We sell toys online and send them by parcel in their own cartons, so whatever breaks, jams or disappoints in the first week comes back to us. We want a wearable robotic hand for the right arm that also shoots soft gel beads, for ages eight and up.

1. It fits a hand up to 85 mm across and a forearm up to 280 mm round. Fingers, thumb and wrist are posed by hand and stay where they are put.
2. It shoots soaked beads of 7 to 8 mm, about 7 a second while the trigger is held, to about 15 m. It carries 400 beads.
3. It runs on a rechargeable 6 V nickel-metal hydride pack. One charge fires at least 6,000 beads.
4. A child's forefinger works the trigger with no more than 10 N. The trigger survives a squeeze of 150 N.
5. It withstands a 70 N pull on its most exposed edge and a 25 N push on a fingertip.
6. Ready to pack, with its fingers straight, it is at most 520 mm long, 170 mm wide and 280 mm high. It weighs at most 1.2 kg with its battery and without beads.
7. Beads go in wet. Water must stay away from the battery, and the user must be able to empty and rinse the bead store without tools. A jam must not burn out the motor.
8. Toy rules apply: an orange muzzle, and a battery that is reached only with a tool, with screws that stay on the toy.
9. The look is a black and blue machine, the same from both sides.
10. We expect 100,000 a year. It is a mass-market toy, and cost matters at every step.

The maker is an ordinary toy factory with moulding, printing, painting, ultrasonic welding and hand assembly lines. Its regular suppliers offer die castings, stampings, turned parts, springs, foam, tube, fasteners, motors, battery packs and wiring.

**Design reasoning**

**What the brief asks of the structure**

A 280 mm forearm is 89 mm across if round. Four hundred 7.5 mm beads are 88 mL of gel; loosely packed they need about 150 mL. The loads are 70 N at the tip of whatever overhangs most, 25 N at the end of a straight finger, and 150 N on the trigger. All sizes below are in millimetres.

**Decisions**

1. **The arm goes through the toy.** A blaster strapped on top of the arm would need adjustable straps and would roll. I use a tunnel closed by two forearm shells, with a foam pad above and below the arm. The hand holds a fixed bar, 30 by 22 in section, which carries the toy's weight. It leaves 36 above it for the knuckles and 29 ahead for the fingers, or 26 at the front wall's ribs.

2. **A spring piston shoots the beads.** Two spinning wheels would be simpler, but a gap that grips a 7 mm bead squeezes an 8 mm one by a further millimetre, and wet gel slips. The piston sweeps 234 mm² × 26.8 = 6.3 mL, against 43 mm² × 87 = 3.7 mL in the barrel. The main spring rises from 10.6 to 20.6 N, so it stores 15.6 N × 0.0268 m = 0.42 J. A 0.22 g bead at 30 m/s carries 0.10 J.

3. **The gearbox lies flat under the hopper.** It is 25 high and 59.5 wide. Stood on edge, the same box would lift the hopper by 34 and the toy from 253 to 287, over the limit. So the axles stand upright, and a crown gear turns the drive from the motor, which lies beside the breech.

4. **Gearing for seven shots a second.** The stages 10:24, 10:22, 10:26 and 10:28 give 38.4 to 1, and 16,000 / 38.4 / 60 = 6.9 turns a second. Six teeth on the last gear draw the piston back, then run out and release it. A cam on the same gear draws the cylinder back to open the feed.
   - Average torque: 0.51 J a shot / 2π = 0.08 N m before friction. The drive is rated at 0.10.
   - Peak: 20.6 N × 6.6 mm + 10.3 N × 9.6 mm = 0.23 N m, if both springs peaked together. I estimate 0.42 N m at a stall on this pack.
   - Meshing gears pair acetal with nylon, and so do the sector and the piston's rack. All but the motor's pinion run on steel axles in moulded bosses, with grease.

5. **Beads must fall, and water must leave.** The hopper ends in a cone over the breech, and a fin on the cylinder stirs the beads at each shot. The bowl holds about 130 mL below its flange, and the collar above it holds the rest. The filling funnel snaps in and lifts out on a finger for emptying. Water leaves by drains in the gearbox and a slot across the housing floor, ahead of the battery. From there it drips on the wearer's arm. That stays open: a channel must lead it clear.

6. **The battery sits low at the elbow.** Beside the gearbox it would share the housing that water drips into. In the drum under the arm it is behind a door with two M3 screws, which nylon washers keep in the cuff.

7. **Finger joints that stay posed.** Plastic pivots that rely on a tight fit creep and go loose. Here caps enter from both sides and are pressed on one knurled steel pin. An O-ring, squeezed by 0.2 of its 1 mm cord, gives the friction, and keys on the caps stop the travel. The thumb base and wrist turn on 10 mm posts under wave washers.

8. **Struts hold the hood's nose.** The hood overhangs its front screws by 189. On its four screws alone, a 70 N pull would put 70 × 232 / 43 / 2 = 190 N on each front one. Two struts, 60 ahead of the front screws, take 70 × 189 / 60 / 2 = 110 N each. Each is 7 × 3.2 in section, and its knee lies 3.5 off the line of pull, so the knee sees 110 / 22 + 110 × 3.5 / 26 = 20 MPa.

9. **A trigger that doesn't fire when the toy is lifted.** It is a hinged lever, flush in a scallop of the bar, so the weight hangs on the bar. Its spring gives 6.8 N at full pull and the switch adds 2 N × 29 / 58 = 1.0, together 7.8 N.

**Making it**

- Shells, trim, hood, digits and cases are injection moulded in ABS, mostly with 1.6 walls and about 1° of draft. At 100,000 a year moulding suits every plastic piece.
- Parting faces follow the edges of the curved pieces. Slides are kept for cross holes, cheeks and undercuts.
- Gears, pawl, cylinder, piston and spring guide are moulded in acetal or nylon.
- The barrel is sawn from 9 × 7.4 aluminium tube, the springs are coiled, and the pads are die cut from foam.
- Bought: size 280 motor, five-cell AAA pack with a resettable fuse, two switches, keyed connectors, O-rings, wave washers, pins and 65 tapping screws.

**Wiring**

- One series loop runs from the pack through fuse, master switch, trigger switch and motor. I estimate 1.9 A when firing and 7 A at a stall. The switches bear 10 A and the connectors 15 A.
- The leads lie in a walled trough inside the thumb-side shell. One cover shuts it, holds the switch and shields the leads at the wrist, which they cross close to its axis. They are pinched at the trough and at the grip, with slack between.

**Putting it together**

1. Build motor, piston and air unit; lay them with the gears in the lower case, grease, and close it with six screws.
2. Build the hood with its struts, bowl, funnel and lid.
3. Build each finger on its lug. Join the hand shells with the grip, then add fingers, plate and thumb.
4. Fit the far forearm shell with its wrist link, disc and trim.
5. Close the housing round the gearbox, and add the hood.
6. Add the thumb-side shell, cuff and trim; hang the hand; lay in the switch and wiring, and cover them.
7. Close the far side, driving most of its screws through holes in the trim. The far wrist's washer, the rim guards and the side strips follow, then pack and door.

For service, the taped strips peel off the screws under them. Reaching the gearbox means opening the forearm, so it is a workshop job.

**Check against the brief**

| Need | Verdict |
|---|---|
| 1. Fit | To be tested on arms: 94 wide beside the switch and 102 high between the pads, but only 72 high over the forearm's floor, 42 to 100 behind the wrist; the floor must drop if it binds. An 85 hand isn't shown to fit: it has 103 between the walls, but 80 between the plate's tabs, 27 above the bar, so these must move out |
| 1. Poses hold | To be tested |
| 2. Rate | 6.9 a second by calculation; to be tested |
| 2. Reach of 15 m | To be tested |
| 2. 400 beads | Met: about 130 mL in the bowl and 80 in the collar, against 180 for 8 mm beads |
| 3. 6 V pack | Met: 5 × 1.2 V |
| 3. 6,000 beads | 0.7 Ah / 1.9 A = 22 min, about 9,000 beads; to be tested |
| 4. Trigger pull | 7.8 N by calculation, but 9.2 N at the lever's inner edge, before friction and the spring's tolerance. 10 N isn't shown there; the spring must be softer |
| 4. 150 N squeeze | To be tested |
| 5. 70 N and 25 N | Struts see 20 MPa, against about 40 at yield for ABS; their notches and eyes, screws, bosses and finger joints to be worked out, then tested |
| 6. Size | Met: 460 × 152 × 253, with the lid shut, against 520 × 170 × 280 |
| 6. Mass | Working figure 950 g; a tally of pieces comes nearer 1,065 g. Both are under 1,200 g; to be weighed |
| 7. Emptying and rinsing by hand | Emptying met, through a mouth 70 wide; rinsing to be tested, as the water runs out through the gearbox. If it takes the grease along, the outlet needs a plug |
| 7. Water and jams | To be tested; the fuse should trip in about 3 s, but it holds only 2 A, so it must be matched to the measured firing current |
| 8. Toy rules | Orange muzzle and captive screws provided; approval and the beads' energy to be tested |
| 9. Look | Black and blue, but the sides differ: the thumb and the switch's slider on one, and the screw and driver holes on the other. The buyer must be asked |
| 10. Cost | Not costed; moulds, pieces and assembly must be priced |
| Parcel post | Not shown; drop tests in the carton to be done |

Weak spots still open:

- There are 60 different moulded shapes, so tooling is the main cost risk.
- Rate and current depend on the grease. The cam and the cylinder's hook are both acetal and need it most; if they wear, the hook needs a nylon face.
- At a stall the last mesh carries 0.42 / 0.0112 = 37.5 N on a face only 2.8 wide. The stress at the tooth's root must be worked out, and the face widened if it is too high.
- The feed stays open for an estimated 54 ms, and a bead needs about 41 to fall. Swollen beads will use up that margin.

design.py (build123d, millimetres) builds the pieces and their assembly, and ends with product, the parts list, where each made piece names the folder of its shop programs. Its other words: bodies: what moves as one, the first standing still; joins: how the copies of a body hold; joints: a tree, each at 0 in the pose drawn; flexible: thin and springy; stops: copies that meet at the end of a range; couples: gears, screws, belts and cables; followers: pushed along until they touch; springs: their two ends; cables: drawn only; order: each copy with the way it comes from, and how far; show: about six seconds of the product at work; stands: false if it is held, hung or bolted down; mounted: what a wall, door or bench holds; limbs: a latch, tab or flap that bends as part of its piece; carries: the load of its use; yearly: how many are made in a year; spec: the ratings, loads, sizes and flows of such a product; drives: what moves each axis; tools: tool points with their payload. Part 1 of 4:

FILE: design.py
"""Wearable toy robotic hand: a right-hand gauntlet with posable digits and an electric gel bead blaster."""
from functools import cache
from math import acos, atan2, copysign, cos, degrees, dist, hypot, pi, radians, sin, tan

from build123d import *

# x runs from the fingers to the elbow, and the thumb is at -y. "Out" is a distance from the middle plane toward the thumb.
SIDE = Plane.XZ
WALL = 1.6
DRAFT, FINE = 1, 0.6  # degrees: usual, and on seats and deep ribs
SHUT_OFF = 4  # degrees: an edge that runs along the pull leans so, since the halves of the mould shut on each other beside it
CORNER_R, ROOT_R = WALL / 2, WALL / 4  # inside corners between walls, and at the roots of ribs and bosses
GATE_FLAT = 0.5  # on a round edge, keeps the stub of a gate off the neighbour
PLAY = 0.2  # between moulded pieces that move
TIGHT, PIN_TIGHT = 0.06, 0.02  # on the diameter: the pinion on its knurled shaft, and a steel pin in ABS
SCREW, PILOT, CLEAR, BOSS = (3, 10), 2.4, 3.4, 6.4  # tapping screw 3 x 10, its holes and its boss
SMALL, SMALL_PILOT, SMALL_CLEAR, SMALL_BOSS = (2.3, 7), 1.8, 2.6, 4.8  # tapping screw 2.3 x 7
CASE_SCREW, STRUT_SCREW = (2.3, 18), (2.3, 10)
SPIGOT = 1.2  # at the seams, a boss of one half enters the other by this much
PEG, SNUG = 3, 0.06  # pegs that locate the trim, and the play of a snug or cemented seat

# Fingers
KNUCKLE = (-85.5, 105.5)  # x, z
FINGER_PITCH = 28
FINGER_Y = [(k - 1.5) * FINGER_PITCH for k in range(4)]
FINGERS = [("Middle", "Middle"), ("Long", "Long"), ("Middle", "Long"), ("Short", "Short")]  # segment and tip, index first
SEGMENTS = {"Long": 50, "Middle": 47, "Short": 41}
TIPS = {"Long": 50, "Middle": 44, "Short": 40}
KNUCKLE_BEND, TIP_BEND = 33, 60
KNUCKLE_RANGE, TIP_RANGE = 70, 80  # from straight to curled
KNUCKLE_R, KNUCKLE_W = 15, 25
JOINT_R, JOINT_W = 9, 21
LUG_R, LUG_W, LUG_FOOT, LUG_SEAT, LUG_PILOT = 14.4, 13, 10, -68.2, 8.5
TIP_LUG_R, TIP_LUG_W, TIP_W, TIP_ROUND = 7.3, 10.4, 16.4, 4
SEGMENT_ROOT, SEGMENT_END = (10, 11.8, 11.5), (8.3, 8.8, 7.2)  # half width, height above and below the axis
KNUCKLE_CAP, JOINT_CAP = (21, 10, 3, 8), (11.4, 6, 2.2, 5)  # head, shank, width and reach of its two keys
CAP_HEAD, KEY_END = 2.2, 3.3  # a key ends this far from the middle of the finger
KNUCKLE_PIN, JOINT_PIN = (4, 20), (2, 16)  # a knurled steel pin is pressed into both caps of a pivot
RING_CORD, RING_SEAT, RING_SQUEEZE = 1, 1.55, 0.18  # an O-ring on the spigot of a cap brakes each pivot
RING_LEAD, RING_ROOM = (0.7, 18), 1.25  # length and angle of the lead-in to its seat, as ISO 3601-2; the room that the cap's collar leaves it

# Thumb
THUMB = (-50, 94)  # x, z
THUMB_R, THUMB_IN, THUMB_OUT = 18, 64, 80
THUMB_RANGE = (-10, 70)
THUMB_JOINT = (72.5, 48)  # out, z
THUMB_W, THUMB_FORK, THUMB_CHEEK = 22, 16, 5
THUMB_TIP, THUMB_TIP_W, THUMB_ROUND, THUMB_BEND, THUMB_TIP_RANGE = 29, 19, 5.5, 24, 45
THUMB_PIN, THUMB_PIN_END, THUMB_RING_SEAT = (3, 20), 9.7, 2  # a knurled steel pin, where it ends in the front cheek, and the O-ring's recess
THUMB_ROOF = (3.5, 2.8)  # the roof's edge, out and up from the pin, stops the tip both ways

# Hand and wrist; the far side mirrors the thumb side
HAND_OUT, HAND_FRONT, HAND_TOP, PLATE_TOP = 54, -69, 134, 138
HAND_PROFILE = [(HAND_FRONT, HAND_TOP), (8, HAND_TOP), (8, 123), (14, 114), (17, 104), (15, 88), (6, 79), (-4, 79), (-10, 73.5), (HAND_FRONT, 73.5)]
HAND_FRONT_WALL, BROW_Z, PALM_END = 3, 121.3, -58
BROW_END = [(HAND_FRONT - 0.4, BROW_Z - 1), (HAND_FRONT - 0.1, HAND_TOP + 1)]  # x, z: the line on which the brow's flanks end
HAND_LAPS = [(77, 84), (86, 93)]  # each half laps into the other's front wall, so that they share a finger's load
LUG_RIBS, LUG_RIB = (-9.5, -4.3, 4.3), (1.6, 3)  # heights over the knuckles' axis; thickness and depth
PLATE_SCREWS, PLATE_SEAT, TAB = [(-47, 45), (-3, 45)], 127.5, 2.4  # x, out
WRIST, WRIST_R, WRIST_RANGE = (0, 100), 15.5, 30
POST, WASHER_D, WASHER_FLOOR, WASHER_SINK = 10, 24, 1.4, 2.8  # pivot post, and the washer that is screwed on it
WASHER_GAP, WASHER_KEY = 0.5, (2.8, 2, 0.8)  # to the hub; inner radius, width and height of the keys that keep it from turning
GATE_ROOM = 0.8  # under the keys, for the stub of the gate that one of them carries
WAVE = (17.8, 21.6, 1.1, 0.3)  # bore, outside, fitted height and sheet of a wave washer for a 608 bearing, 2.06 high when free; it gives the friction
STOP_R, STOP_SPAN, STOP_H = (8.4, 12.4), 50, 2.8  # a curved block that ends the travel
LINK_IN, LINK_OUT = 56.2, 64
LINK_SCREWS, LINK_SEAT = [(36, 102), (33, 91)], 60

# Grip and trigger. The bar leaves 36 over it for the knuckles, and 29 before it for the fingers.
# The toy hangs on the bar itself; the trigger is a hinged lever for the forefinger, and lies flush in a scallop.
GRIP = (-22, 87)  # x, z
GRIP_L, GRIP_H, GRIP_OUT, GRIP_SCREW = 30, 22, 51.5, 44.5
TRIGGER_FRONT, TRIGGER_Y, TRIGGER_W, TRIGGER_H, SCALLOP = GRIP[0] - GRIP_L / 2, -29, 18, 13, 5
TRIGGER_PIVOT, TRIGGER_STUB, TRIGGER_BEAM = (-30, 29), (4, 8), (3, 9)  # x, y; diameter and reach; thickness and height
TRIGGER_SWING, TRIGGER_SPRING_SEAT = 4.4, -17  # 4.5 mm at the finger, which trips the switch with 7.6 N
MICROSWITCH = (-18.75, 2.5)  # x, y
MICRO_L, MICRO_H, MICRO_T, MICRO_FOOT, MICRO_PITCH, MICRO_FREE = 19.8, 10.2, 6.4, 2.9, 9.5, 8.9
MICRO_TABS = (-8, 0.8, 8)

# Forearm
ARM_OUT, CREASE = 54, (56, 107)  # side wall; out and z of the crease above it
SHOULDER = ((28, 33, 139), (240, 54, 155))  # x, out, z at both ends of the top edge
DRUM, DRUM_R = (213, 46), 42
HOUSING_SCREWS = [(110, 138.2, 39.5), (234, 141, 53.4)]  # x, z, out of the seat; under the trim
KEEL_SCREW = (59, 56.5)
LEDGES, TOP_RIBS = [(122, 29), (175, 37), (220, 37)], (44, 52)  # x and reach of the ledges under the housing; a rib of each half runs under the other's top
CUFF_SCREWS = [(DRUM[0] + dx, 21) for dx in (-16, 16)]  # under the discs
COVER_SCREWS, BLOCK_OUT, COVER_SEAT, COVER_OUT = [(52.5, 94), (81.5, 94)], 66.5, 68.1, 70.5
RAIL_OUT, GUARD_OUT = 62, 65
STRIP_PEGS, ARMOUR_PEGS = [(86, 127.2), (140, 138), (182, 140)], [(244, 131)]
RAIL_SCREW, RAIL_SEAT, ARMOUR_SCREW, ARMOUR_SEAT = (192, 88), 56, (238, 116), 53.8  # sunk, and driven from inside while the forearm is open
STRIP_T, ARMOUR_IN, ARMOUR_OUT = 2.2, 52.6, 62
TRIM_GAP = 0.05  # between the trim and the flank
DISC_SEAT, DISC_HUB, DISC_TOP = 60, 62.8, 65
DISC_PEG_R = 36.5  # a peg under the middle of the guard enters the forearm's wall, and keeps the disc from turning
CAP_R, CAP_RIM, CAP_BEAD = 16.1, 65.2, (0.31, DISC_SEAT - 0.5)  # the disc cap's legs snap under the disc's floor by a bead: its height and level
CAP_LEGS, CAP_LEG_SPAN, CAP_LEG_END = (-120, -60, 60, 120), 30, 58.3  # their places and width in degrees, and their ends
GUARD_MID, GUARD_SPAN, GUARD_PEGS, GUARD_IN = -47.5, 105, (-30, 30), 48
SWITCH, SWITCH_SEAT, SWITCH_TRAVEL = (141, 114), 50.8, 4  # x, z; the slider works a master switch
SWITCH_SIZE, LEVER_SIZE, SWITCH_TAGS = (20, 10, 8), (4, 3, 4), (5, 4, 1.7)  # the tags' pitch, length, and distance from its back

# Wiring: the loom lies in a trough on the thumb-side wall. One cover shuts the trough, holds the switch, and shields the wrist.
LEAD_D, LEAD_OUT, LEAD_PITCH, PINCH = 1.3, 49, 2.6, 0.15  # each lead is squeezed by the pinch where it leaves the grip and the trough
TROUGH_X, TROUGH_Z, TROUGH_OUT, TROUGH_WALL, WRIST_LEAD_Z = (43, 186.5), (78, 102), 46.8, 1.2, 96.5
TAIL_X, TAIL_END = (178.5, TROUGH_X[1]), 27.5  # the trough turns down to the battery
SWITCH_BOX, LEAD_WINDOW = (127, 163, 98, 133.8), (148, 161, 138, 144.4)  # the window in the housing passes the motor's plug
SHIELD = [(TROUGH_X[0], 107), (-4, 107), (-4, 97), (4.4, 81.5), (14, 81.5), (26, 86), (TROUGH_X[0], 86)]
SWITCH_SCREWS, SWITCH_SCREW_SEAT = [(60, 91), (121, 107), (169, 107), (190.8, 65)], 47.1
PLUG_SIZE, PLUG_PITCH, LOOM_PLUGS = (10.2, 10.2, 5.2), 5, [(90, 91), (140, 91)]  # one half of an XT30 pair; the trigger's pair and the motor's

# Cuff and battery bay
CUFF_OUT, CUFF_WALL, DOOR_Z = ARM_OUT - WALL, 2, 25
CUFF_RIB = 42.6  # the screws of the cuff go into ribs that begin here
DOOR_SCREWS, DOOR_SEAT, DOOR_LUG = [(DRUM[0], y) for y in (-44, 44)], 18.6, 8  # driven from below; the lug lifts the door, and keys it
DOOR_SCREW, INSERT, RETAINER = (3, 6), (4, 4), (6, 0.5)  # M3 into a brass insert; a nylon washer on the thread keeps the screw in the cuff
CELL_D, PACK_L, CELLS = 11, 45, 5  # five sleeved IEC HR03 cells
PLUG_Y = -33.5
PAD_SIZE, TOP_PAD_X = (60, 72, 3, 8), 197  # length, width, thickness, corner radius

# Blaster housing
BORE_Z = 150
SHROUD_OUT, TOWER_OUT, FLOOR_Z = 16, 41.5, 134.6
SHROUD_NOSE = [(55.5, 164), (55.5, 156), (60.3, 150), (60.3, FLOOR_Z)]
TOWER = [(136, 132, FLOOR_Z), (258, 274, FLOOR_Z), (258, 274, 153), (247.5, 266, 177.5), (249.5, 268, 180), (228.5, 254, 230), (136, 132, 230)]  # x at the side, x in the middle, z
SHELL_SCREWS = [(88, 158.7), (112, 158.7), (266.2, 143), (256, 196)]  # far side
SHELL_FLOAT = 0.35  # each way, in their holes and sockets: the halves shrink unlike by up to 0.3 over this length
MUZZLE_D, MUZZLE_FLANGE = 18, (62.5, 64.6)
STRUT_OUT, STRUT_T, STRUT_W, STRUT_KNEE, STRUT_TOP = 32, 3.2, 7, (-88, -46), (-84, -24)  # knee and eye along the hood
STRUT_FOOT, STRUT_SLOT = (122, 140.5), (119, 127.5)  # under the forearm's top
DRAIN = (sum(LEAD_WINDOW[:2]) / 2, 5, 38)  # x, width at its ends, and out: a slot across the floor, lower than the leads' window and ahead of the cuff
APRON, BULKHEADS, SHELF_Z = (104, 35), (106, 117.5), 166.5  # the floor runs on under the front bosses: x and out; ribs

# Hood: its pieces are drawn from the level of the collar's top, with x along the hood and z square to it.
HOOD = Pos(201, 0, 238.5) * Rot(0, -15, 0)
COLLAR_X, COLLAR_R, COLLAR_FOOT, COLLAR_H, LEDGE, LEDGE_R = 3, 39.5, 48, 18, (3, 0), 53.5
DECK_T, DECK_GAP = 1.8, 0.15
DECK_SEATS = [("brow", "corner", 0.5), ("corner", "waist", 0.2), ("waist", "hip", 0.5), ("hip", "ledge", 0.6)]  # ledges that the deck is cemented on: an edge, and how far along
FUNNEL_R, FUNNEL_SEAT, SEAT_R, FILL_D = 36.8, -3, 35.2, 18
HINGE, HINGE_PIN, LID_OPEN, LID_RANGE = (-42.3, -5.2), (2, 28), 165, 173  # from the collar's axis
LID_R, LID_T, LID_GAP, EAR_Y, EAR_T = 39.3, 3.6, 0.05, 8.8, 4.6
LID_DISH, LID_BAR, LID_BOSS = (26, 1.6), 5, 18  # radius and depth; the bar across it, and the boss in its middle
CATCH, TONGUE_ROOT = (34.1, 35.7, 0.7, 9, -4.6), (45.3, -15)  # inner and outer face, barb, width, tip; radius and z
TONGUE_W, HOLD_ANGLE = 16, 20  # with the slope of the barb's holding face, the lid opens at 8 to 11 N
LIP_Z = (-1.9, -0.7)  # low enough to rise under the lid as its tongue bends
FLANGE_Z, BOWL_R, BOWL_FLOOR, OUTLET_X = -27, 38.5, -58.6, -58.2  # hopper
OUTLET_CONE = 40  # half angle
FUNNEL_SKIRT = (33.7, -3.3, -8.5)  # inner radius, root and end
FUNNEL_BARB, BARB_Z = (0.35, 6), (-4.5, -5.3, -5.6)  # height and width of a barb on each side; the start of its holding face, and its crest
FUNNEL_SLIT = (30, 1.1)  # length and height: it frees the strip of the skirt that is a barb's spring
BOWL_SCREWS = [(-54, -36), (-54, 36), (52.4, 0)]
HOOD_SCREWS, HOOD_SEAT = [(x, y) for x in (-24, 19) for y in (-55.5, 55.5)], -31
CHIN_DECK_SCREWS, CHIN_RIM_SCREWS, CHIN_SEAT = [(-112, -19), (-112, 19)], [(-118, -40), (-118, 40)], -20
CHIN_LAND = 0.9  # blunts the chin's edge, inside the rim
DECK_GATE = (10, 2, 3)  # width, thickness and depth of a lip under the brow, which takes the gate below the rim

# Firing unit, drawn about the barrel's axis
UNIT = Pos(0, 0, BORE_Z)
CASE_H, CASE_WALL = 12.6, 1.6
CASE_PLAN = [(139.5, -9), (166, -9), (166, -21.5), (207, -21.5), (207, -12.6), (261, -12.6), (261, 20.2), (248.5, 20.2), (248.5, 38), (139.5, 38)]
CASE_SCREWS = [(158, -10.6), (208.6, -17.5), (256, -14.2), (250.1, 21.8), (208, 34.8), (137.9, 9)]
BARREL, BARREL_D, BARREL_BORE = (66, 153), 9, 7.4  # for beads of 7 to 8
FEED_X, FEED_D, FEED_TOP, BREECH, BREECH_D = 160, 9.5, 12.7, (146, 172), 13
NOZZLE_X, NOZZLE_D, NOZZLE_BORE = 154.6, 8, 4
CYLINDER_FLOOR, CYLINDER_END, CYLINDER_D, CYLINDER_BORE, BORE_DRAFT = 173.8, 208, 21, 17.25, 0.51
PISTON, PISTON_FIN, PISTON_LAND = (174.2, 222), 210, 174.4  # the piston's rim lands on a step of the cylinder's floor
# The greased O-ring floats: its cord isn't squeezed, and it only leans on the bore, with under 1 N of drag. Drawing back, it
# lies on the groove's front wall, and air comes in under it and through the ports; going forward, it seals on the rear wall.
ORING, RING_X, RING_GROOVE = (14, 2), 177.7, (12.2, 2.8)  # the groove's floor and width
PORT_Y, PORT_W = 3.2, 3
PISTON_TRAVEL, CYLINDER_TRAVEL = 28, 12.4  # to the rear ends of their slots; the gear draws them 26.8 and 11.5
STIRRER = [(BREECH[1], 8), (BREECH[1], 16.2), (162, 16.8, 1.2), (174, 30, 1.2), (177.5, 30, 1.2), (179, 8)]  # x, z of a fin on the cylinder
STIRRER_T, STIRRER_SLOT = 2.4, 3.2
MAIN_SEAT, GUIDE_X = 183, 256.4
RETURN_Y, RETURN_SEAT = -16.3, 175
GEAR_Y, CROWN_X, AXLE_L = 24, 192, 22
STAGES = [(0.6, 10, 24), (0.7, 10, 22), (0.75, 10, 26), (0.8, 10, 28)]  # module, driving and driven teeth: 38.4 to 1
AXLES = [CROWN_X + sum(m * (a + b) / 2 for m, a, b in STAGES[1:k + 1]) for k in range(4)]
GEAR_Z = [(-5, 8.4), (-6, 2), (-5.8, 5.2), (-2.4, 8.4)]  # from face to face
CROWN_WEB, SECTOR_WHEEL = (3.9, 5.6), (2.4, 5.3)
CROWN_TEETH, CROWN_PINION = [(6.9, 2.6), (7.6, 2.6), (8.4, 2.85)], -1  # radius and height along their tips; the foot of its pinion
END_PLAY, CROWN_LIFT = 0.15, 0.05  # at each end of a gear; over the crown, which the pinion pushes up
SHIFT, BACKLASH = 0.35, 0.16  # in modules
RACK_MODULE, SECTOR_FULL, SECTOR_TEETH, SECTOR_TIP, SECTOR_START = 1.2, 11, 6, 8, -150
RACK_PITCH_Y = GEAR_Y - RACK_MODULE * (SECTOR_FULL / 2 + SHIFT)
RACK_X, RACK_RELIEF = AXLES[3] - 2.2, 0.8  # the first tooth is met on its flank; the second is lower, so that the sector passes it
RACK_T = 3.8  # it slides on a rail of the lower case, which keeps it above the third gear's wheel
# The cam holds the feed port clear for 54 ms, where a bead falls in 41, and lets the cylinder go 10 ms before the piston.
CAM_R, CAM_W, CAM_LAG, CAM_DWELL = 9.6, 2.6, 11, 102  # degrees behind the first tooth, and from its nose to its end
HOOK, HOOK_Z = (AXLES[3] - 2.5, GEAR_Y - 3.3), (5.5, 8.3)  # face and tip of the cylinder's hook
PAWL, PAWL_Z, PAWL_PEG, PAWL_FOOT = (183, 33.5), (5.8, 8.2), (191, 30.9), 0.4
PAWL_WIRE, PAWL_COIL, PAWL_PITCH, PAWL_WRAP, PAWL_LEG = 0.4, 2.6, 0.5, 1268, 9
MOTOR_X, MOTOR_D, MOTOR_FLATS, MOTOR_L, MOTOR_BOSS, MOTOR_SHAFT = 176, 24.2, 18.3, 30.8, 8, (2, 10)  # size 280
PINION_L, MOTOR_VENTS = 5, (149, 157.5, 161.5)
# Springs: wire, outside, active coils, free length, fitted length
MAIN_SPRING = (1, 12, 20, 102, GUIDE_X - MAIN_SEAT)
RETURN_SPRING = (0.55, 5.2, 22, 44, CASE_PLAN[3][0] - CASE_WALL - RETURN_SEAT)
TRIGGER_SPRING = (0.6, 6, 12, 24, TRIGGER_SPRING_SEAT - TRIGGER_FRONT - WALL)


# ---------------------------------------------------------------- Sketch and feature helpers
def polar(r, angle, at=(0, 0)):
    return at[0] + r * cos(radians(angle)), at[1] + r * sin(radians(angle))


def outline(points):
    """A flat shape through corners (x, y), or (x, y, radius) where they are rounded."""
    with BuildSketch() as shape:
        Polygon(*[p[:2] for p in points], align=None)
        for p in points:
            if len(p) == 3:
                fillet(shape.vertices().sort_by_distance((p[0], p[1], 0))[0], p[2])
    return shape.sketch


def rect(x0, x1, y0, y1, r=0):
    return outline([(x, y, r) if r else (x, y) for x, y in ((x0, y0), (x1, y0), (x1, y1), (x0, y1))])


def discs(d, *places):
    with BuildSketch() as shape:
        with Locations(*(places or [(0, 0)])):
            Circle(d / 2)
    return shape.sketch


def stadium(a, b, width):
    with BuildSketch() as shape:
        with Locations(((a[0] + b[0]) / 2, (a[1] + b[1]) / 2)):
            SlotCenterToCenter(dist(a, b), width, rotation=degrees(atan2(b[1] - a[1], b[0] - a[0])))
    return shape.sketch


def arc_band(r0, r1, a0, a1, at=(0, 0)):
    with BuildSketch() as shape:
        with BuildLine():
            for r in (r0, r1):
                CenterArc(at, r, a0, a1 - a0)
            for a in (a0, a1):
                Line(polar(r0, a, at), polar(r1, a, at))
        make_face()
    return shape.sketch


def keyed(d, key, reach, a0, a1=None):
    """A circle with two opposite keys at the angle a0, or with the sectors that they sweep from a0 to a1."""
    with BuildSketch() as shape:
        for a in {a0, a0 if a1 is None else a1}:
            Rectangle(2 * reach + 2, key, rotation=a)
        for turn in (0, 180) if a1 is not None else ():
            add(arc_band(1, reach + 1, a0 + turn, a1 + turn))
        Circle(reach, mode=Mode.INTERSECT)
        Circle(d / 2)
    return shape.sketch


def prism(shape, a, b, plane=Plane.XY, draft=DRAFT):
    """The shape at height a over the plane, run to height b; it narrows on the way by the draft."""
    solids = []
    for face in shape.faces():
        solid = Solid.extrude(face.translate((0, 0, a)), Vector(0, 0, b - a))
        if draft:
            flanks = [f for f in solid.faces() if abs(f.normal_at().Z) < 0.5]
            solid = solid.draft(flanks, Plane((0, 0, a), z_dir=(0, 0, b - a)), draft)
        solids.append(solid.transform_shape(plane.reverse_transform))
    return Part(solids) if len(solids) > 1 else solids[0]


def pad(shape, a, b, plane=Plane.XY, draft=DRAFT):
    add(prism(shape, a, b, plane, draft))


def pocket(shape, a, b, plane=Plane.XY, draft=DRAFT):
    add(prism(shape, a, b, plane, draft), mode=Mode.SUBTRACT)


def bore(d, places, a, b, plane=Plane.XY):
    """Holes that straight core pins form."""
    pocket(discs(d, *places), a, b, plane, 0)


def pilot(d, places, mouth, end, plane=Plane.XY):
    """Deep holes for tapping screws, which narrow from the mouth."""
    pocket(discs(d + 0.1, *places), mouth, end, plane)


def inside_corners(part):
    """The edges where two faces meet in a notch, with their normals more than 40 degrees apart."""
    sides = {}
    for face in part.faces():
        for edge in face.edges():
            sides.setdefault(edge, []).append((edge, face.normal_at(edge @ 0.5)))
    pairs = [pair for pair in sides.values() if len(pair) == 2]
    return [edge for (edge, a), (_, b) in pairs if a.get_angle(b) > 40 and a.cross(b).dot(edge % 0.5) < 0]


def touches(solid):
    return lambda point: solid.is_inside(point, 0.001)


def blend(builder, radius, where=lambda middle: True):
    """Rounds the inside corners that the piece has so far, or those whose middle lies in a given place."""
    fillet([edge for edge in inside_corners(builder.part) if where(edge @ 0.5)], radius)


def turned(points, plane=Plane.XY):
    """The solid that a section through corners (radius, height) sweeps about the plane's normal."""
    return Solid.revolve(Plane.XZ * outline(points).face(), 360, Axis.Z).transform_shape(plane.reverse_transform)


def ruled(*sections):
    """The solid with straight flanks through sections, each a list of corners in space."""
    return Solid.make_loft([Wire.make_polygon(s) for s in sections], ruled=True)


def both(half):
    """Corners (x, y) of one side, followed by their mirror images."""
    return half + [(p[0], -p[1], *p[2:]) for p in half[::-1] if p[1]]


def far_side(part):
    with BuildPart() as mirrored:
        add(part.mirror(Plane.XZ))
    return mirrored.part


def lean(run, draft=FINE):
    return run * tan(radians(draft))


def facets(points, triangles, inside):
    """A solid between a skin of triangles and the same skin through the inside points."""
    edges = [(t[k], t[k - 2]) for t in triangles for k in range(3)]
    rim = [(a, b) for a, b in edges if edges.count((a, b)) + edges.count((b, a)) == 1]
    corners = [[skin[n] for n in t] for skin in (points, inside) for t in triangles]
    corners += [c for a, b in rim for c in ([points[a], points[b], inside[b]], [points[a], inside[b], inside[a]])]
    solid = Solid(Shell([Face(Wire.make_polygon(c)) for c in corners]))
    return solid.fix().clean()


def whole_skin(points, triangles):
    """Named corners and triangles of one side, with the other side added."""
    twin = lambda n: n if not points[n.strip("'")][1] else n.strip("'") if n.endswith("'") else n + "'"
    triangles = [t.split() for t in triangles]
    triangles += [m for t in triangles if set(m := [twin(n) for n in t]) != set(t)]
    return {**{n: Vector(p) for n, p in points.items()}, **{twin(n): Vector(x, -y, z) for n, (x, y, z) in points.items()}}, triangles


def under_skin(points, triangles, wall, plumb):
    """The corners of a skin, moved in by the wall; the plumb ones move straight down."""
    inside = {}
    for name, point in points.items():
        normals = [(points[b] - points[a]).cross(points[c] - points[a]).normalized() for a, b, c in triangles if name in (a, b, c)]
        normals = [n if n.Z > 0 else -n for n in normals]
        step = Vector(0, 0, 0)
        for _ in range(25):
            step += sum((n * (-wall - step.dot(n)) for n in normals), Vector(0, 0, 0)) / len(normals)
        inside[name] = point + (Vector(0, 0, -1.1 * wall) if name.strip("'") in plumb else step)
    return inside


# ---------------------------------------------------------------- Fingers
# Each piece lies along -x from its own pivot, with the back of the finger up.
def cheek(x, r, inner, outer, bevel):
    return turned([(0, inner), (r, inner), (r - 0.08, outer - bevel), (r - 0.2 - bevel, outer), (0, outer)], SIDE.shift_origin((x, 0, 0)))


def segment_section(x, w, top, bottom, bevel):
    return [(x, y, z) for z, y in both([(-bottom, w), (top - bevel, w), (top, w - bevel)])]


def make_segment(length):
    (w0, top0, low0), (w1, top1, low1) = SEGMENT_ROOT, SEGMENT_END
    root, end = -9, 2.7 - length
    with BuildPart() as segment:
        add(ruled(segment_section(root, w0, top0, low0, 4), segment_section(end, w1, top1, low1, 3)))
        add(ruled(*[segment_section(x, w1 - 0.9, top1 + 0.7, 0, 2) for x in (end + 2.8, end)]))  # the lip at the roof's end
        add(cheek(0, KNUCKLE_R, LUG_W / 2, KNUCKLE_W / 2, 2.2))
        add(cheek(-length, JOINT_R, TIP_LUG_W / 2, JOINT_W / 2, 1.6))
        panel = outline([(-12, -low0 + 2), (-12, top0 - 6), (6 - length, top1 - 4.6), (6 - length, -low1 + 1.6)]) - discs(2 * KNUCKLE_R + 1) - discs(2 * JOINT_R + 1, (-length, 0))
        flank = prism(outline([(root, 0.4 - w0), (end, 0.4 - w1), (end, -20), (root, -20)]), -20, 20, draft=0)
        add(prism(panel, 0, 20, SIDE, 0) & flank, mode=Mode.SUBTRACT)
        for x, (head, shank, key, reach), face, way in ((0, KNUCKLE_CAP, KNUCKLE_W / 2, 180), (-length, JOINT_CAP, JOINT_W / 2, 0)):
            pocket(discs(head + 0.4, (x, 0)), face, face - CAP_HEAD, SIDE, 2)
            pocket(keyed(shank, key + 0.1, reach + 0.1, way), face - CAP_HEAD, 0, SIDE.shift_origin((x, 0, 0)), FINE)
        split(bisect_by=SIDE)
        mirror(about=SIDE)
        # The channel under the roof opens into a fork at each end.
        plan = outline(both([(20, LUG_W / 2 + PLAY), (-18, LUG_W / 2 + PLAY), (12 - length, TIP_LUG_W / 2 + PLAY), (-20 - length, TIP_LUG_W / 2 + PLAY)]))
        under = outline([(25, 20), (root + 0.2, 20), (root, top0 - 2.6), (end, top1 - 2.6), (end - 0.2, 20), (-25 - length, 20), (-25 - length, -20), (25, -20)])
        under += discs(2 * LUG_R + 0.6) + discs(2 * TIP_LUG_R + 0.6, (-length, 0))
        add(prism(plan, 16, -16, draft=-FINE) & prism(under, -10, 10, SIDE, 0), mode=Mode.SUBTRACT)
    return segment.part


def make_long_segment():
    return make_segment(SEGMENTS["Long"])


def make_middle_segment():
    return make_segment(SEGMENTS["Middle"])


def make_short_segment():
    return make_segment(SEGMENTS["Short"])


def ring_seat(d, floor, mouth):
    """Corners (radius, height) of the bore that squeezes an O-ring, and of its lead-in."""
    length, angle = RING_LEAD
    return [(0, floor), (d / 2, floor), (d / 2, mouth - length, 0.5), (d / 2 + lean(length, angle), mouth)]


def friction_eye(cap, width, sweep):
    """One side of the eye that a cap turns in; the ends of the sectors stop its keys."""
    _, shank, key, reach = cap
    face, seat = width / 2 - CAP_HEAD, ring_seat(shank - 2 * RING_SQUEEZE, RING_SEAT, KEY_END - PLAY)
    r, mouth = seat[-1]
    pocket(keyed(shank - PLAY, key + 0.1, reach + PLAY, *sweep), face, mouth, SIDE, FINE)
    add(turned([*seat, (r + lean(face - mouth), face), (0, face)], SIDE), mode=Mode.SUBTRACT)
    bore(shank - 2 * RING_CORD + PLAY, [(0, 0)], 0, RING_SEAT, SIDE)


def make_fingertip(length):
    w = TIP_W / 2
    back = lambda x, top: Plane.YZ.offset(x) * outline(both([(-12, w), (top, w, TIP_ROUND)])).rotate(Axis.Z, 90).face()
    with BuildPart() as tip:
        pad(outline([(-1.5, 10), (-length, 10), (-length, -1, 3), (9 - length, -8, 9), (-10, -8.6), (-1.5, -1.4)]), -w - 1, w + 1, SIDE, 0)
        add(Solid.make_loft([back(0, 8.6).outer_wire(), back(-length - 1, 5).outer_wire()], ruled=True), mode=Mode.INTERSECT)
        add(prism(outline(both([(5, w + 0.4), (-length - 0.3, w + 0.4, 5.5)])), -12, 12, draft=0), mode=Mode.INTERSECT)
        pocket(discs(2 * JOINT_R + 0.6), TIP_LUG_W / 2, w + 1, SIDE, -2)
        pad(discs(2 * TIP_LUG_R), 0, TIP_LUG_W / 2, SIDE, 0)
        pocket(outline([(-12, 3), (6 - length, 0.6), (7.5 - length, -3), (12 - length, -5.6), (-12, -6.2)]), w, w - 0.4, SIDE, 0)
        friction_eye(JOINT_CAP, JOINT_W, (-TIP_RANGE, 0))
        split(bisect_by=SIDE)
        mirror(about=SIDE)
        # Cored from the palm side
        plan = outline(both([(10, 0.85), (-9, 0.85), (-13.5, w - 1.9), (5 - length, w - 1.9), (2 - length, w - 4.6)]))
        under = outline([(0, 5.5), (-10, 5), (-length, 2.2), (-length, -12), (12, -12), (12, -1), (5.5, -1), (5.4, 1)]) + discs(11)
        add(prism(plan, -10, 8, draft=FINE) & prism(under, -w, w, SIDE, 0), mode=Mode.SUBTRACT)
        blend(tip, CORNER_R, lambda p: p.X < -14 and abs(p.Y) < w - 1)
    return tip.part


def make_long_fingertip():
    return make_fingertip(TIPS["Long"])


def make_middle_fingertip():
    return make_fingertip(TIPS["Middle"])


def make_short_fingertip():
    return make_fingertip(TIPS["Short"])


def make_knuckle_lug():
    w, foot = LUG_W / 2, LUG_SEAT - KNUCKLE[0]
    with BuildPart() as lug:
        with BuildSketch() as shape:
            Circle(LUG_R)
            Polygon((0, LUG_R), (0, 0), (8, -LUG_FOOT), (foot, -LUG_FOOT), (foot, LUG_R), align=None)
        pad(shape.sketch, 0, w, SIDE, FINE)
        chamfer(lug.faces().sort_by(Axis.Y)[0].edges(), 0.5)
        # Cored from both sides, under the cheeks
        room = discs(2 * LUG_R - 4.4) + outline([(0, 0), (0, LUG_R - 2.2), (foot - 2, LUG_R - 2.2, 1), (foot - 2, 2 - LUG_FOOT, 1), (7, 2 - LUG_FOOT)])
        pocket(room - discs(20), w, 1, SIDE)
        blend(lug, CORNER_R, lambda p: abs(p.Y + 1) < 0.01)
        friction_eye(KNUCKLE_CAP, KNUCKLE_W, (180, 180 + KNUCKLE_RANGE))
        mirror(about=SIDE)
        pad(discs(5.6), 7.6, foot - 1, Plane.YZ, 0)
        bore(PILOT, [(0, 0)], foot, foot - LUG_PILOT, Plane.YZ)
    return lug.part


def make_cap(sizes, width, pin, rings):
    """A pivot cap: its face at z = 0, its keys along x."""
    head, shank, key, reach = sizes
    end, spigot, (length, angle) = 0.6 - width / 2, discs(shank - 2 * RING_CORD + 0.04), RING_LEAD
    with BuildPart() as cap:
        add(turned([(0, 0), (head / 2 - 0.5, 0), (head / 2, -0.5), (head / 2, -CAP_HEAD), (0, -CAP_HEAD)]))
        pad(keyed(shank - SNUG, key, reach, 0), -CAP_HEAD, KEY_END - width / 2, draft=FINE)
        pad(discs(shank - 2 * RING_SQUEEZE - PLAY), KEY_END - width / 2, RING_SEAT + RING_ROOM - width / 2, draft=0)  # keeps the ring behind the lead-in
        pad(spigot, KEY_END - width / 2, end + length, draft=0)
        pad(spigot, end + length, end, draft=angle)  # leads into the ring
        pocket(discs(pin[0] - TIGHT), (pin[1] - width) / 2 + 0.3, end, draft=-BORE_DRAFT)
        pocket(discs(pin[0] + 0.5), end, end + 0.6, draft=25)
        for outer, inner in rings:
            pocket(discs(outer) - discs(inner) if inner else discs(outer), 0, -0.4, draft=30)
    return cap.part


def make_knuckle_cap():
    return make_cap(KNUCKLE_CAP, KNUCKLE_W, KNUCKLE_PIN, [(14.6, 12.2), (8.4, 0)])


def make_joint_cap():
    return make_cap(JOINT_CAP, JOINT_W, JOINT_PIN, [(9, 0)])


# ---------------------------------------------------------------- Thumb
def pivot_eye(at, inner, outer, sweep):
    """The bore, washer recess and stop slot of a hub that turns on a post."""
    floor = outer - WASHER_SINK - WASHER_GAP
    pocket(discs(WASHER_D + 0.6, at), outer, floor, SIDE, 2)
    pocket(discs(POST + 2 * PLAY, at), inner, floor, SIDE, FINE)
    pocket(arc_band(STOP_R[0] - 0.3, STOP_R[1] + 0.3, sweep[0] - STOP_SPAN / 2 - 0.2, sweep[1] + STOP_SPAN / 2 + 0.2, at), inner, floor - 1.4, SIDE, FINE)


def make_thumb_base():
    (x, z), (joint_out, joint_z) = THUMB, THUMB_JOINT
    w, fork, across = THUMB_W / 2, THUMB_FORK / 2, Plane((x, -joint_out, joint_z), (0, -1, 0), (-1, 0, 0))
    with BuildPart() as thumb:
        add(turned([(0, THUMB_IN), (THUMB_R, THUMB_IN), (THUMB_R - 0.3, THUMB_OUT - 3, 1.5), (THUMB_R - 1.5, THUMB_OUT - 2.2), (THUMB_R - 1.6, THUMB_OUT, 1.2), (0, THUMB_OUT)], SIDE.shift_origin((x, 0, z))))
        arm = lambda z, half, inner, outer: [(x + dx, -out, z) for out, dx in both([(inner, half + 0.2), (outer - 2.5, half), (outer, half - 3)])]
        add(ruled(arm(z - 12, w + 1.5, THUMB_IN, THUMB_OUT - 2), arm(z - 19, w + 1, THUMB_IN, THUMB_OUT - 2), arm(joint_z + 1.5, w - 0.8, joint_out - 5.5, joint_out + 5.5)))
        for way in (-1, 1):
            add(turned([(0, 0), (THUMB_CHEEK, 0), (THUMB_CHEEK, way * (w - 0.6)), (THUMB_CHEEK - 0.6, way * w), (0, way * w)], across))
        # Cored from the palm side
        pocket(outline([(x - w + 0.8, z - 18.5), (x - fork - PLAY, joint_z + 8), (x - fork - PLAY, joint_z - 8), (x + fork + PLAY, joint_z - 8), (x + fork + PLAY, joint_z + 8), (x + w - 0.8, z - 18.5)]), THUMB_IN, joint_out + THUMB_ROOF[0], SIDE, FINE)
        pocket(rect(x - fork - PLAY, x + fork + PLAY, joint_z - 8, joint_z + THUMB_ROOF[1]), THUMB_IN, THUMB_OUT, SIDE, FINE)
        pocket(arc_band(7.4, THUMB_R - 2.4, 198, 402, THUMB), THUMB_IN, THUMB_OUT - 5, SIDE)
        pocket(arc_band(14.1, THUMB_R - 2.2, 52, 188, THUMB), THUMB_IN, THUMB_OUT - 7, SIDE)
        pivot_eye(THUMB, THUMB_IN, THUMB_OUT, (90 + THUMB_RANGE[0], 90 + THUMB_RANGE[1]))
        bore(THUMB_PIN[0] - PIN_TIGHT, [(0, 0)], -w, THUMB_PIN_END, across)
        pocket(discs(6.2) - discs(3.8), w, w - 0.4, across, 30)
    return thumb.part


def make_thumb_tip():
    """It hangs from its pivot, which lies along x; its back is toward -y."""
    w, eye, (roof, edge), across = THUMB_TIP_W / 2, THUMB_FORK / 2 - 0.1, THUMB_ROOF, Plane((0, 0, 0), (0, -1, 0), (-1, 0, 0))
    back = lambda z, out: Plane.XY.offset(z) * outline(both([(-8, w), (out, w, THUMB_ROUND)])).rotate(Axis.Z, -90).face()
    with BuildPart() as tip:
        pad(outline([(8, -5.3), (-5.6, -5.3), (-5.6, 5 - THUMB_TIP, 4), (-1, -THUMB_TIP), (8, -THUMB_TIP)]), -w - 1, w + 1, across, 0)
        add(Solid.make_loft([back(-5, 5.8).outer_wire(), back(-THUMB_TIP - 1, 3).outer_wire()], ruled=True), mode=Mode.INTERSECT)
        heel = [polar(along, 90 + THUMB_TIP_RANGE, polar(roof - 0.02, THUMB_TIP_RANGE)) for along in (2.5, 6)]
        knuckle = [(5.6, -5.4), (5.2, edge - 0.14), (3.3, edge - 0.14), (2.1, 3.7), *heel, (-3.4, 5.6), (-4.3, 0), (-4.3, -5.4)]
        pad(outline(knuckle), -eye, eye, across, 0)
        for way in (-1, 1):
            pocket(outline([(-0.6, -8), (-4.4, -8), (-4.4, 6.6 - THUMB_TIP), (-2.6, 4.8 - THUMB_TIP)]), way * w, way * (w - 0.4), across, 0)
        # Cored from the palm side
        pocket(outline(both([(-7.2, w - 2.2), (3 - THUMB_TIP, w - 3)])).rotate(Axis.Z, 90), -7, 1, SIDE)
        pocket(rect(3.6 - w, w - 3.6, -9, -3.2), -7, 3, SIDE)
        bore(THUMB_PIN[0] + PLAY, [(0, 0)], -w, w, across)
        # The ring lies on the side that the pin comes from, so that the pin pushes it home.
        add(turned([*ring_seat(THUMB_PIN[0] + 2 * (RING_CORD - RING_SQUEEZE), eye - THUMB_RING_SEAT, eye), (0, eye)], Plane.YZ), mode=Mode.SUBTRACT)
    return tip.part


def make_pivot_washer():
    r, (inside, width, height) = WASHER_D / 2, WASHER_KEY
    with BuildPart() as washer:
        add(turned([(CLEAR / 2, 0), (r, 0), (r, 2.4), (r - 0.6, 3), (7.6, 3), (6.4, 3.8, 0.8), (4.6, 3.8, 0.8), (3.3, 3), (3.2, WASHER_FLOOR), (CLEAR / 2, WASHER_FLOOR)]))
        pocket(discs(WAVE[1] + 0.4) - discs(WAVE[0] - 1), 0, WAVE[2] - WASHER_GAP)
        for way in (-1, 1):
            pad(rect(way * inside, way * (POST / 2 - PLAY), -width / 2, width / 2), 0, -height)
    return washer.part


# ---------------------------------------------------------------- Hand
def pivot_post(at, foot, face, angle):
    """A post for a hub whose outer face lies at face, with notches for the washer's keys and a stop block."""
    (x, z), end, (inside, width, height) = at, face - WASHER_SINK, WASHER_KEY
    pad(discs(POST, at), foot, end, SIDE, FINE)
    for way in (-1, 1):
        pocket(rect(x + way * (inside - 0.1), x + way * (POST / 2 + 1), z - width / 2 - 0.1, z + width / 2 + 0.1), end, end - height - GATE_ROOM, SIDE)
    pad(arc_band(*STOP_R, angle - STOP_SPAN / 2, angle + STOP_SPAN / 2, at), foot, foot + STOP_H, SIDE, FINE)


def hand_tabs():
    """x, out and middle height of the tabs that carry plate and grip."""
    return [*[(x, out, PLATE_SEAT - TAB / 2) for x, out in PLATE_SCREWS], (GRIP[0], GRIP_SCREW, GRIP[1])]


def lug_seat(y):
    return rect(y - LUG_W / 2 - 0.1, y + LUG_W / 2 + 0.1, KNUCKLE[1] - LUG_FOOT - 0.1, HAND_TOP - 11)


def make_hand_shell(thumb):
    inner, front = HAND_OUT - WALL, HAND_FRONT + HAND_FRONT_WALL
    with BuildPart() as shell:
        pad(outline(HAND_PROFILE), HAND_OUT, 0, SIDE, -FINE)
        chamfer(shell.faces().sort_by(Axis.Y)[0].edges().sort_by(Axis.Z)[0], 1.2)
        # Open on the palm side behind the fingers
        pocket(outline([(front, HAND_TOP - 0.6), (-75, HAND_TOP - 0.6), (-75, 140), (30, 140), (30, 60), (PALM_END, 60), (PALM_END, 75.7), (front, 75.7)]), inner, -1, SIDE, -FINE)
        pocket(outline([(PALM_END - lean(inner + 1, SHUT_OFF), 1), (PALM_END, -inner), (PALM_END + 1, -inner), (PALM_END + 1, 1)]), 70, 77, draft=0)
        pocket(outline([(-56, 110.5), (-16, 110.5), (-4, 123), (6, 123), (6, 127), (-6, 127), (-18, 114.5), (-56, 114.5)]), HAND_OUT, HAND_OUT - 0.7, SIDE, 40)
        pocket(outline([(-56, 123), (-22, 123), (-18, 127.5), (-56, 127.5)]), HAND_OUT, HAND_OUT - 0.7, SIDE, 40)
        pocket(outline([(-25.5, 118), (-21.8, 118), (-17.5, 123), (-13, 123), (-9, 127.5), (-17, 127.5)]), HAND_OUT, HAND_OUT - 0.7, SIDE, 40)
        pocket(outline([(-66.2, 76), (-65.1, 76), (-65.1, 104), (-59.8, 133), (-60.9, 133), (-66.2, 104)]), HAND_OUT, HAND_OUT - 0.4, SIDE, 30)
        pocket(outline([(HAND_FRONT - 1, WALL - inner), (HAND_FRONT + 3.2, -HAND_OUT - 1), (HAND_FRONT - 1, -HAND_OUT - 1)]), 70, BROW_Z, draft=0)
        tongue, recess = HAND_LAPS if thumb else HAND_LAPS[::-1]
        pad(rect(HAND_FRONT + 1, front - 0.6, *tongue), 1, -3, SIDE, FINE)
        pocket(rect(HAND_FRONT + 0.9, front + 1, recess[0] - 0.1, recess[1] + 0.1), 0, 3.2, SIDE, FINE)
        for z in [KNUCKLE[1] + dz for dz in LUG_RIBS]:  # ribs spread the load of a finger along the wall, and screen the screws' heads
            pad(rect(front - 1.5, front + LUG_RIB[1], z - LUG_RIB[0] / 2 - lean(inner), z + LUG_RIB[0] / 2 + lean(inner)), inner + 0.5, 0, SIDE, FINE)
        pad(outline([(-59, 84), (10, 84), (13, 104), (7.6, 120), (7.6, 130), (-59, 130)]), inner, inner - 0.7, SIDE, 50)  # stiffener
        pad(discs(28, WRIST), HAND_OUT - 1, LINK_IN, SIDE)
        pocket(discs(22, WRIST) - discs(BOSS, WRIST), inner - 1, LINK_IN - 2.6, SIDE, 10)
        pivot_post(WRIST, LINK_IN, LINK_OUT, 90)
        bore(PILOT, [WRIST], inner - 1, LINK_OUT, SIDE)
        for x, out, z in hand_tabs():
            half = TAB / 2 + lean(inner - out)
            pad(rect(x - 6, x + 6, z - half, z + half), inner, out - 5, SIDE, FINE)
            bore(CLEAR, [(x, -out)], z - 2, z + 2)
        for y in FINGER_Y[:2]:
            pocket(lug_seat(y), LUG_SEAT, HAND_FRONT - 1, Plane.YZ, 0)
            bore(CLEAR, [(y, KNUCKLE[1])], LUG_SEAT, front + 1, Plane.YZ)
        if thumb:
            pad(discs(28, THUMB), HAND_OUT - 1, THUMB_IN, SIDE)
            pocket(discs(24, THUMB), inner - 1, THUMB_IN - WALL, SIDE)
            pivot_post(THUMB, THUMB_IN, THUMB_OUT, 90)
            pocket(discs(5.6, THUMB), THUMB_IN - WALL, THUMB_IN + 2.4, SIDE)
            bore(PILOT, [THUMB], THUMB_IN, THUMB_OUT, SIDE)
    return shell.part


def make_thumb_side_hand_shell():
    return make_hand_shell(True)


def make_far_hand_shell():
    return far_side(make_hand_shell(False))


def plate_ring(z, nose, corner, flank, back, bevel=0):
    """The plate's outline at a height: a bowed front through nose and corner, and flanks that run back."""
    along = (Vector(flank) - Vector(corner)).normalized() * bevel
    side = [(corner[0], corner[1] - bevel), *([(corner[0] + along.X, corner[1] + along.Y)] if bevel else []), flank, (back, flank[1])]
    corners = [(x, y, z) for x, y in both(side)]
    return Wire([Edge.make_three_point_arc(corners[-1], (nose, 0, z), corners[0]), *Wire.make_polygon(corners, close=False).edges()])

def make_hand_plate():
    brow = BROW_Z
    with BuildPart() as plate:
        edge = [plate_ring(brow, -84.6, (-84, 48.2), (-68, HAND_OUT - 0.4), -60, 2), plate_ring(brow + 0.6, -85, (-84.4, 48.5), (-68, HAND_OUT), -60, 2)]  # blunt, as a toy's edges are
        add(Solid.make_loft([*edge, plate_ring(HAND_TOP, -78.6, (-74.6, 47), (-68, HAND_OUT), -60, 2)], ruled=True))
        pocket(outline([*BROW_END, (0, HAND_TOP + 1), (0, brow - 1)]), -60, 60, SIDE, 0)
        add(Solid.make_loft([plate_ring(HAND_TOP, -80.6, (-74.6, 47), (-68, HAND_OUT), 8), plate_ring(PLATE_TOP, -77, (-71, 44), (-63, 50), 5)], ruled=True))
        add(Solid.make_loft([plate_ring(brow - 1, -83.3, (-82.6, 46.2), (-67, 51.9), -60), plate_ring(HAND_TOP, -76.6, (-72.6, 45.4), (-67, 51.2), -60)], ruled=True), mode=Mode.SUBTRACT)
        pocket(outline(both([(-74.5, 0), (-73, 24), (-69, 43), (-62, 47), (2, 47)])), HAND_TOP, HAND_TOP + 1.4, draft=20)
        for y0, y1 in ((-10, 10), (34, 41), (-41, -34)):
            pocket(rect(-57, 0, y0, y1), HAND_TOP + 1.4, PLATE_TOP - 1.7, draft=20)
        for y in FINGER_Y[1:3]:  # forks that hold the top of the hand's front wall
            for x in (HAND_FRONT - 2.2, HAND_FRONT + HAND_FRONT_WALL - 0.2):
                pad(rect(x, x + 1.6, y - 11, y + 11), HAND_TOP + 1.6, HAND_TOP - 3.4)
            for dy in (-9, 9):  # gussets back the front fork
                backing = outline([(-76, HAND_TOP + 0.4), (HAND_FRONT - 2, HAND_TOP - 3.2), (HAND_FRONT - 1.4, HAND_TOP - 3.2), (HAND_FRONT - 1.4, HAND_TOP + 2), (-76, HAND_TOP + 2)])
                add(prism(rect(-76.5, HAND_FRONT, y + dy - 0.7, y + dy + 0.7), HAND_TOP + 1.6, HAND_TOP - 4, draft=FINE) & prism(backing, -60, 60, SIDE, 0))
        pad(rect(4, 9, -11, 11), HAND_TOP, PLATE_TOP, draft=1.5)
        for way in (-1, 1):
            add(ruled(*[[(x, way * y, z) for x, y in ((x0, out), (x1, out), (x1, 49), (x0, 49))] for z, x0, x1, out in ((HAND_TOP + 0.2, -67, -56, HAND_OUT - 0.2), (HAND_TOP + 2.2, -65, -59, HAND_OUT - 0.4))]))
            pocket(outline([(-56, PLATE_TOP), (8, PLATE_TOP - 1.5), (8, PLATE_TOP + 1), (-56, PLATE_TOP + 1)]), way * 11, way * 33, SIDE, 0)
            pad(rect(-56, 4.6, way * 33, way * 40), PLATE_TOP - 0.5, PLATE_TOP + 0.7, draft=30)
            pad(rect(-35, 3.9, way * 33.6, way * 39.4), PLATE_TOP + 0.4, PLATE_TOP + 1.7, draft=30)
            pocket(rect(-30, -21, way * 48.5, way * 58), PLATE_TOP, HAND_TOP + 1.4, draft=15)
        places = [(x, way * out) for x, out in PLATE_SCREWS for way in (-1, 1)]
        pad(discs(BOSS - 0.4, *places), HAND_TOP + 2, PLATE_SEAT)
        pilot(PILOT, places, PLATE_SEAT, HAND_TOP + 2.2)
    return plate.part


def make_grip_half(way):
    """way: 1 for the upper half, -1 for the lower."""
    x0, x1, top, z = GRIP[0] - GRIP_L / 2, GRIP[0] + GRIP_L / 2, way * GRIP_H / 2, Plane.XY.offset(GRIP[1])
    floor, screws, seat = top - way * WALL, [(GRIP[0], y) for y in (-GRIP_SCREW, GRIP_SCREW)], way * TAB / 2
    pegs = [(MICROSWITCH[0], MICROSWITCH[1] + k * MICRO_PITCH / 2) for k in (-1, 1)]
    (back, pivot), y0, y1 = TRIGGER_PIVOT, TRIGGER_Y - TRIGGER_W / 2, TRIGGER_Y + TRIGGER_W / 2
    beam, pulled = way * (TRIGGER_BEAM[1] / 2 + PLAY), lambda y: (back + lean(pivot - y, TRIGGER_SWING) + 0.06, y)
    rounded = lambda solid, r: solid.fillet(r, solid.edges().group_by(Axis.Z)[-1 if way > 0 else 0].filter_by(Axis.Y))
    with BuildPart() as half:
        add(rounded(prism(rect(x0, x1, -GRIP_OUT, GRIP_OUT), 0, top, z), 5))
        room = rounded(prism(rect(x0 + WALL, x1 - WALL, WALL - GRIP_OUT, GRIP_OUT - WALL), 0, floor, z), 3)
        add(room - prism(rect(x0 - 1, x0 + SCALLOP + WALL, y0 - 1 - WALL, y1 + 1 + WALL), 0, top, z, -DRAFT), mode=Mode.SUBTRACT)
        blend(half, CORNER_R)
        pocket(rect(x0 - 1, x0 + SCALLOP, y0 - 1, y1 + 1), 0, top, z, -DRAFT)
        pocket(rect(x0 + 1, back + 2, y0 - 0.7, y1 + 0.7), 0, way * (TRIGGER_H / 2 + PLAY), z)
        pocket(rect(back - TRIGGER_BEAM[0] - 0.06, back + 2, y1, y1 + 4), 0, beam, z, FINE)  # the lever rests on this notch's front
        # A box of ribs seats the spring, and its two ends stop the trigger.
        box = outline([pulled(y0), (TRIGGER_SPRING_SEAT + 1.3, y0), (TRIGGER_SPRING_SEAT + 1.3, y1), pulled(y1)]) - rect(back, TRIGGER_SPRING_SEAT, y0 + 1.4, y1 - 1.4)
        pad(box, 0, floor + way * 0.5, z, -FINE)
        pad(discs(TRIGGER_STUB[0] + 3, TRIGGER_PIVOT), beam, floor + way * 0.5, z, -DRAFT)
        pocket(discs(TRIGGER_STUB[0] + 0.26, TRIGGER_PIVOT), beam, floor, z, FINE)
        for side in (-1, 1):
            pocket(rect(GRIP[0] - 6.3, GRIP[0] + 6.3, side * (GRIP_OUT - 4), side * (GRIP_OUT + 1)), 0, seat + way * 0.1, z, 0)
        pad(discs(4.4, *pegs), floor + way * 0.5, way * (MICRO_T / 2 + 0.05 * (way > 0)), z)
        pocket(rect(x1 - 4, x1 + 1, -LEAD_OUT - 0.7, 0.7 - LEAD_OUT), 0, way * (LEAD_D - PINCH), z, 0)  # the halves pinch both leads here
        if way > 0:
            pad(discs(BOSS, *screws), floor + 0.5, seat, z)
            pilot(PILOT, screws, seat, floor, z)
        else:
            pad(discs(2.3, *pegs), -MICRO_T / 2, 2.5, z, FINE)
            pad(discs(9.6, *screws) & rect(x0, x1, WALL + 1 - GRIP_OUT, GRIP_OUT - WALL - 1) + rect(GRIP[0] - 3, GRIP[0] + 3, GRIP_SCREW, GRIP_OUT - 1) + rect(GRIP[0] - 3, GRIP[0] + 3, -GRIP_SCREW, 1 - GRIP_OUT), floor - 0.5, seat, z)
            pocket(discs(6.6, *screws), top, seat - WALL, z)
            bore(CLEAR, screws, top, 0, z)
        blend(half, ROOT_R, lambda p: abs(p.Z - GRIP[1] - floor) < 0.01 and abs(p.Y) < GRIP_SCREW - 5 and dist((p.X, p.Y), TRIGGER_PIVOT) > TRIGGER_STUB[0] / 2 + 0.5)
    return half.part


def make_upper_grip():
    return make_grip_half(1)


def make_lower_grip():
    return make_grip_half(-1)


def make_trigger():
    y0, y1, h, face = TRIGGER_Y - TRIGGER_W / 2, TRIGGER_Y + TRIGGER_W / 2, TRIGGER_H / 2, Plane.YZ.shift_origin((0, 0, GRIP[1]))
    (back, pivot), (stub, reach), (thickness, height) = TRIGGER_PIVOT, TRIGGER_STUB, TRIGGER_BEAM
    with BuildPart() as trigger:
        pad(rect(y0, y1, -h, h), back, TRIGGER_FRONT, face, FINE)
        fillet(trigger.faces().sort_by(Axis.X)[0].edges(), 2)
        pad(rect(y1 - 1, pivot + stub / 2 + 1, -height / 2, height / 2), back, back - thickness, face, FINE)
        pad(discs(stub, TRIGGER_PIVOT), GRIP[1] - reach, GRIP[1] + reach, draft=0)
        chamfer([edge for k in (0, -1) for edge in trigger.faces().sort_by(Axis.Z)[k].edges()], 0.4)
        pad(rect(-2, 2, -2, 2), back, back + 1, face)  # presses the switch
        pocket(rect(y0 + 1.7, y1 - 1.7, 1.7 - h, h - 1.7, 1), back, TRIGGER_FRONT + WALL, face, FINE)
        pad(discs(4.2, (TRIGGER_Y, 0)), TRIGGER_FRONT + 1.5, back, face)
        pocket(discs(1.8, (TRIGGER_Y, 0)), back, TRIGGER_FRONT + WALL, face)
    return trigger.part


def make_thumb_side_wrist_link():
    with BuildPart() as link:
        with BuildSketch() as shape:
            add(outline([(0, 115.5), (10, 115.5), (11, 116.5), (21, 116.5), (27, 109.5), (40, 111), (45, 103), (45, 85.4), (0, 84.5)]))
            add(discs(2 * WRIST_R, WRIST))
        pad(shape.sketch, LINK_IN, LINK_OUT - 1.2, SIDE)
        pad(outline([(0, 114.2), (20.4, 114.6), (26.4, 107.9), (39.2, 109.4), (43.6, 102.6), (43.6, 86.8), (0, 85.8)]) + discs(2 * WRIST_R - 2.6, WRIST), LINK_OUT - 1.2, LINK_OUT, SIDE, 25)
        # Cored from behind
        room = outline([(9, 113.4), (19.8, 113.4), (26, 106.6), (31, 106.8), LINK_SCREWS[0], (42.8, 100), (42.8, 87.4), (9, 86.6)])
        pocket(room - discs(2 * WRIST_R - 3, WRIST) - discs(9.8, *LINK_SCREWS), LINK_IN, LINK_OUT - WALL, SIDE, FINE)
        pocket(arc_band(7.2, WRIST_R - 3, 160, 410, WRIST), LINK_IN, LINK_OUT - 5, SIDE)
        blend(link, 0.7, lambda p: -p.Y < LINK_OUT - WALL + 0.01 and p.Z < 114)
        pivot_eye(WRIST, LINK_IN, LINK_OUT, (90, 90 + WRIST_RANGE))
        pocket(discs(7.4, *LINK_SCREWS), LINK_OUT, LINK_SEAT, SIDE, 3)
        bore(CLEAR, LINK_SCREWS, LINK_IN, LINK_OUT, SIDE)
    return link.part


def make_far_wrist_link():
    return far_side(make_thumb_side_wrist_link())


# ---------------------------------------------------------------- Forearm
def shoulder(x):
    """Out and z of the forearm's top edge."""
    (x0, out0, z0), (x1, out1, z1) = SHOULDER
    s = (x - x0) / (x1 - x0)
    return out0 + s * (out1 - out0), z0 + s * (z1 - z0)


def flank_out(x, z):
    (out, top), (wide, low) = shoulder(x), CREASE
    return wide + (out - wide) * (z - low) / (top - low)


@cache
def flank(proud):
    """All within the forearm's twisted flank, which leans in at the wrist and stands upright at the elbow."""
    sections = []
    for x in (5, 265):
        (out, top), (wide, low) = shoulder(x), CREASE
        z, slant = low + 1.25 * (top - low), hypot(1, (wide - out) / (top - low))
        edge = [(-2, z), (flank_out(x, z) + proud * slant, z), (wide + proud * slant, low), (ARM_OUT + proud, low - 8), (ARM_OUT + proud, -5), (-2, -5)]
        sections.append([(x, -out, z) for out, z in edge])
    return ruled(*sections)


def on_flank(shape, low, high):
    """A layer of that outline which follows the flank."""
    return (prism(shape, 25, 70, SIDE, 0) & flank(high)) - flank(low)


def engrave(shape, depth):
    add(prism(shape, 25, 70, SIDE, 0) - flank(-depth), mode=Mode.SUBTRACT)


def cup(at, top, seat, bottom):
    """A sunk seat for a screw, whose wall hangs inside the flank."""
    add(prism(discs(9.6, at), top, bottom, SIDE, FINE) & flank(-0.5))
    pocket(discs(6.4, at), seat, top + 4, SIDE, -FINE)


def trough_plan(inset=0, tail=DRUM[1]):
    (x0, x1), (z0, z1), x = TROUGH_X, TROUGH_Z, TAIL_X[0] + inset
    return outline([(x0 + inset, z0 + inset), (x, z0 + inset), (x, tail), (x1 - inset, tail), (x1 - inset, z1 - inset), (x0 + inset, z1 - inset)])
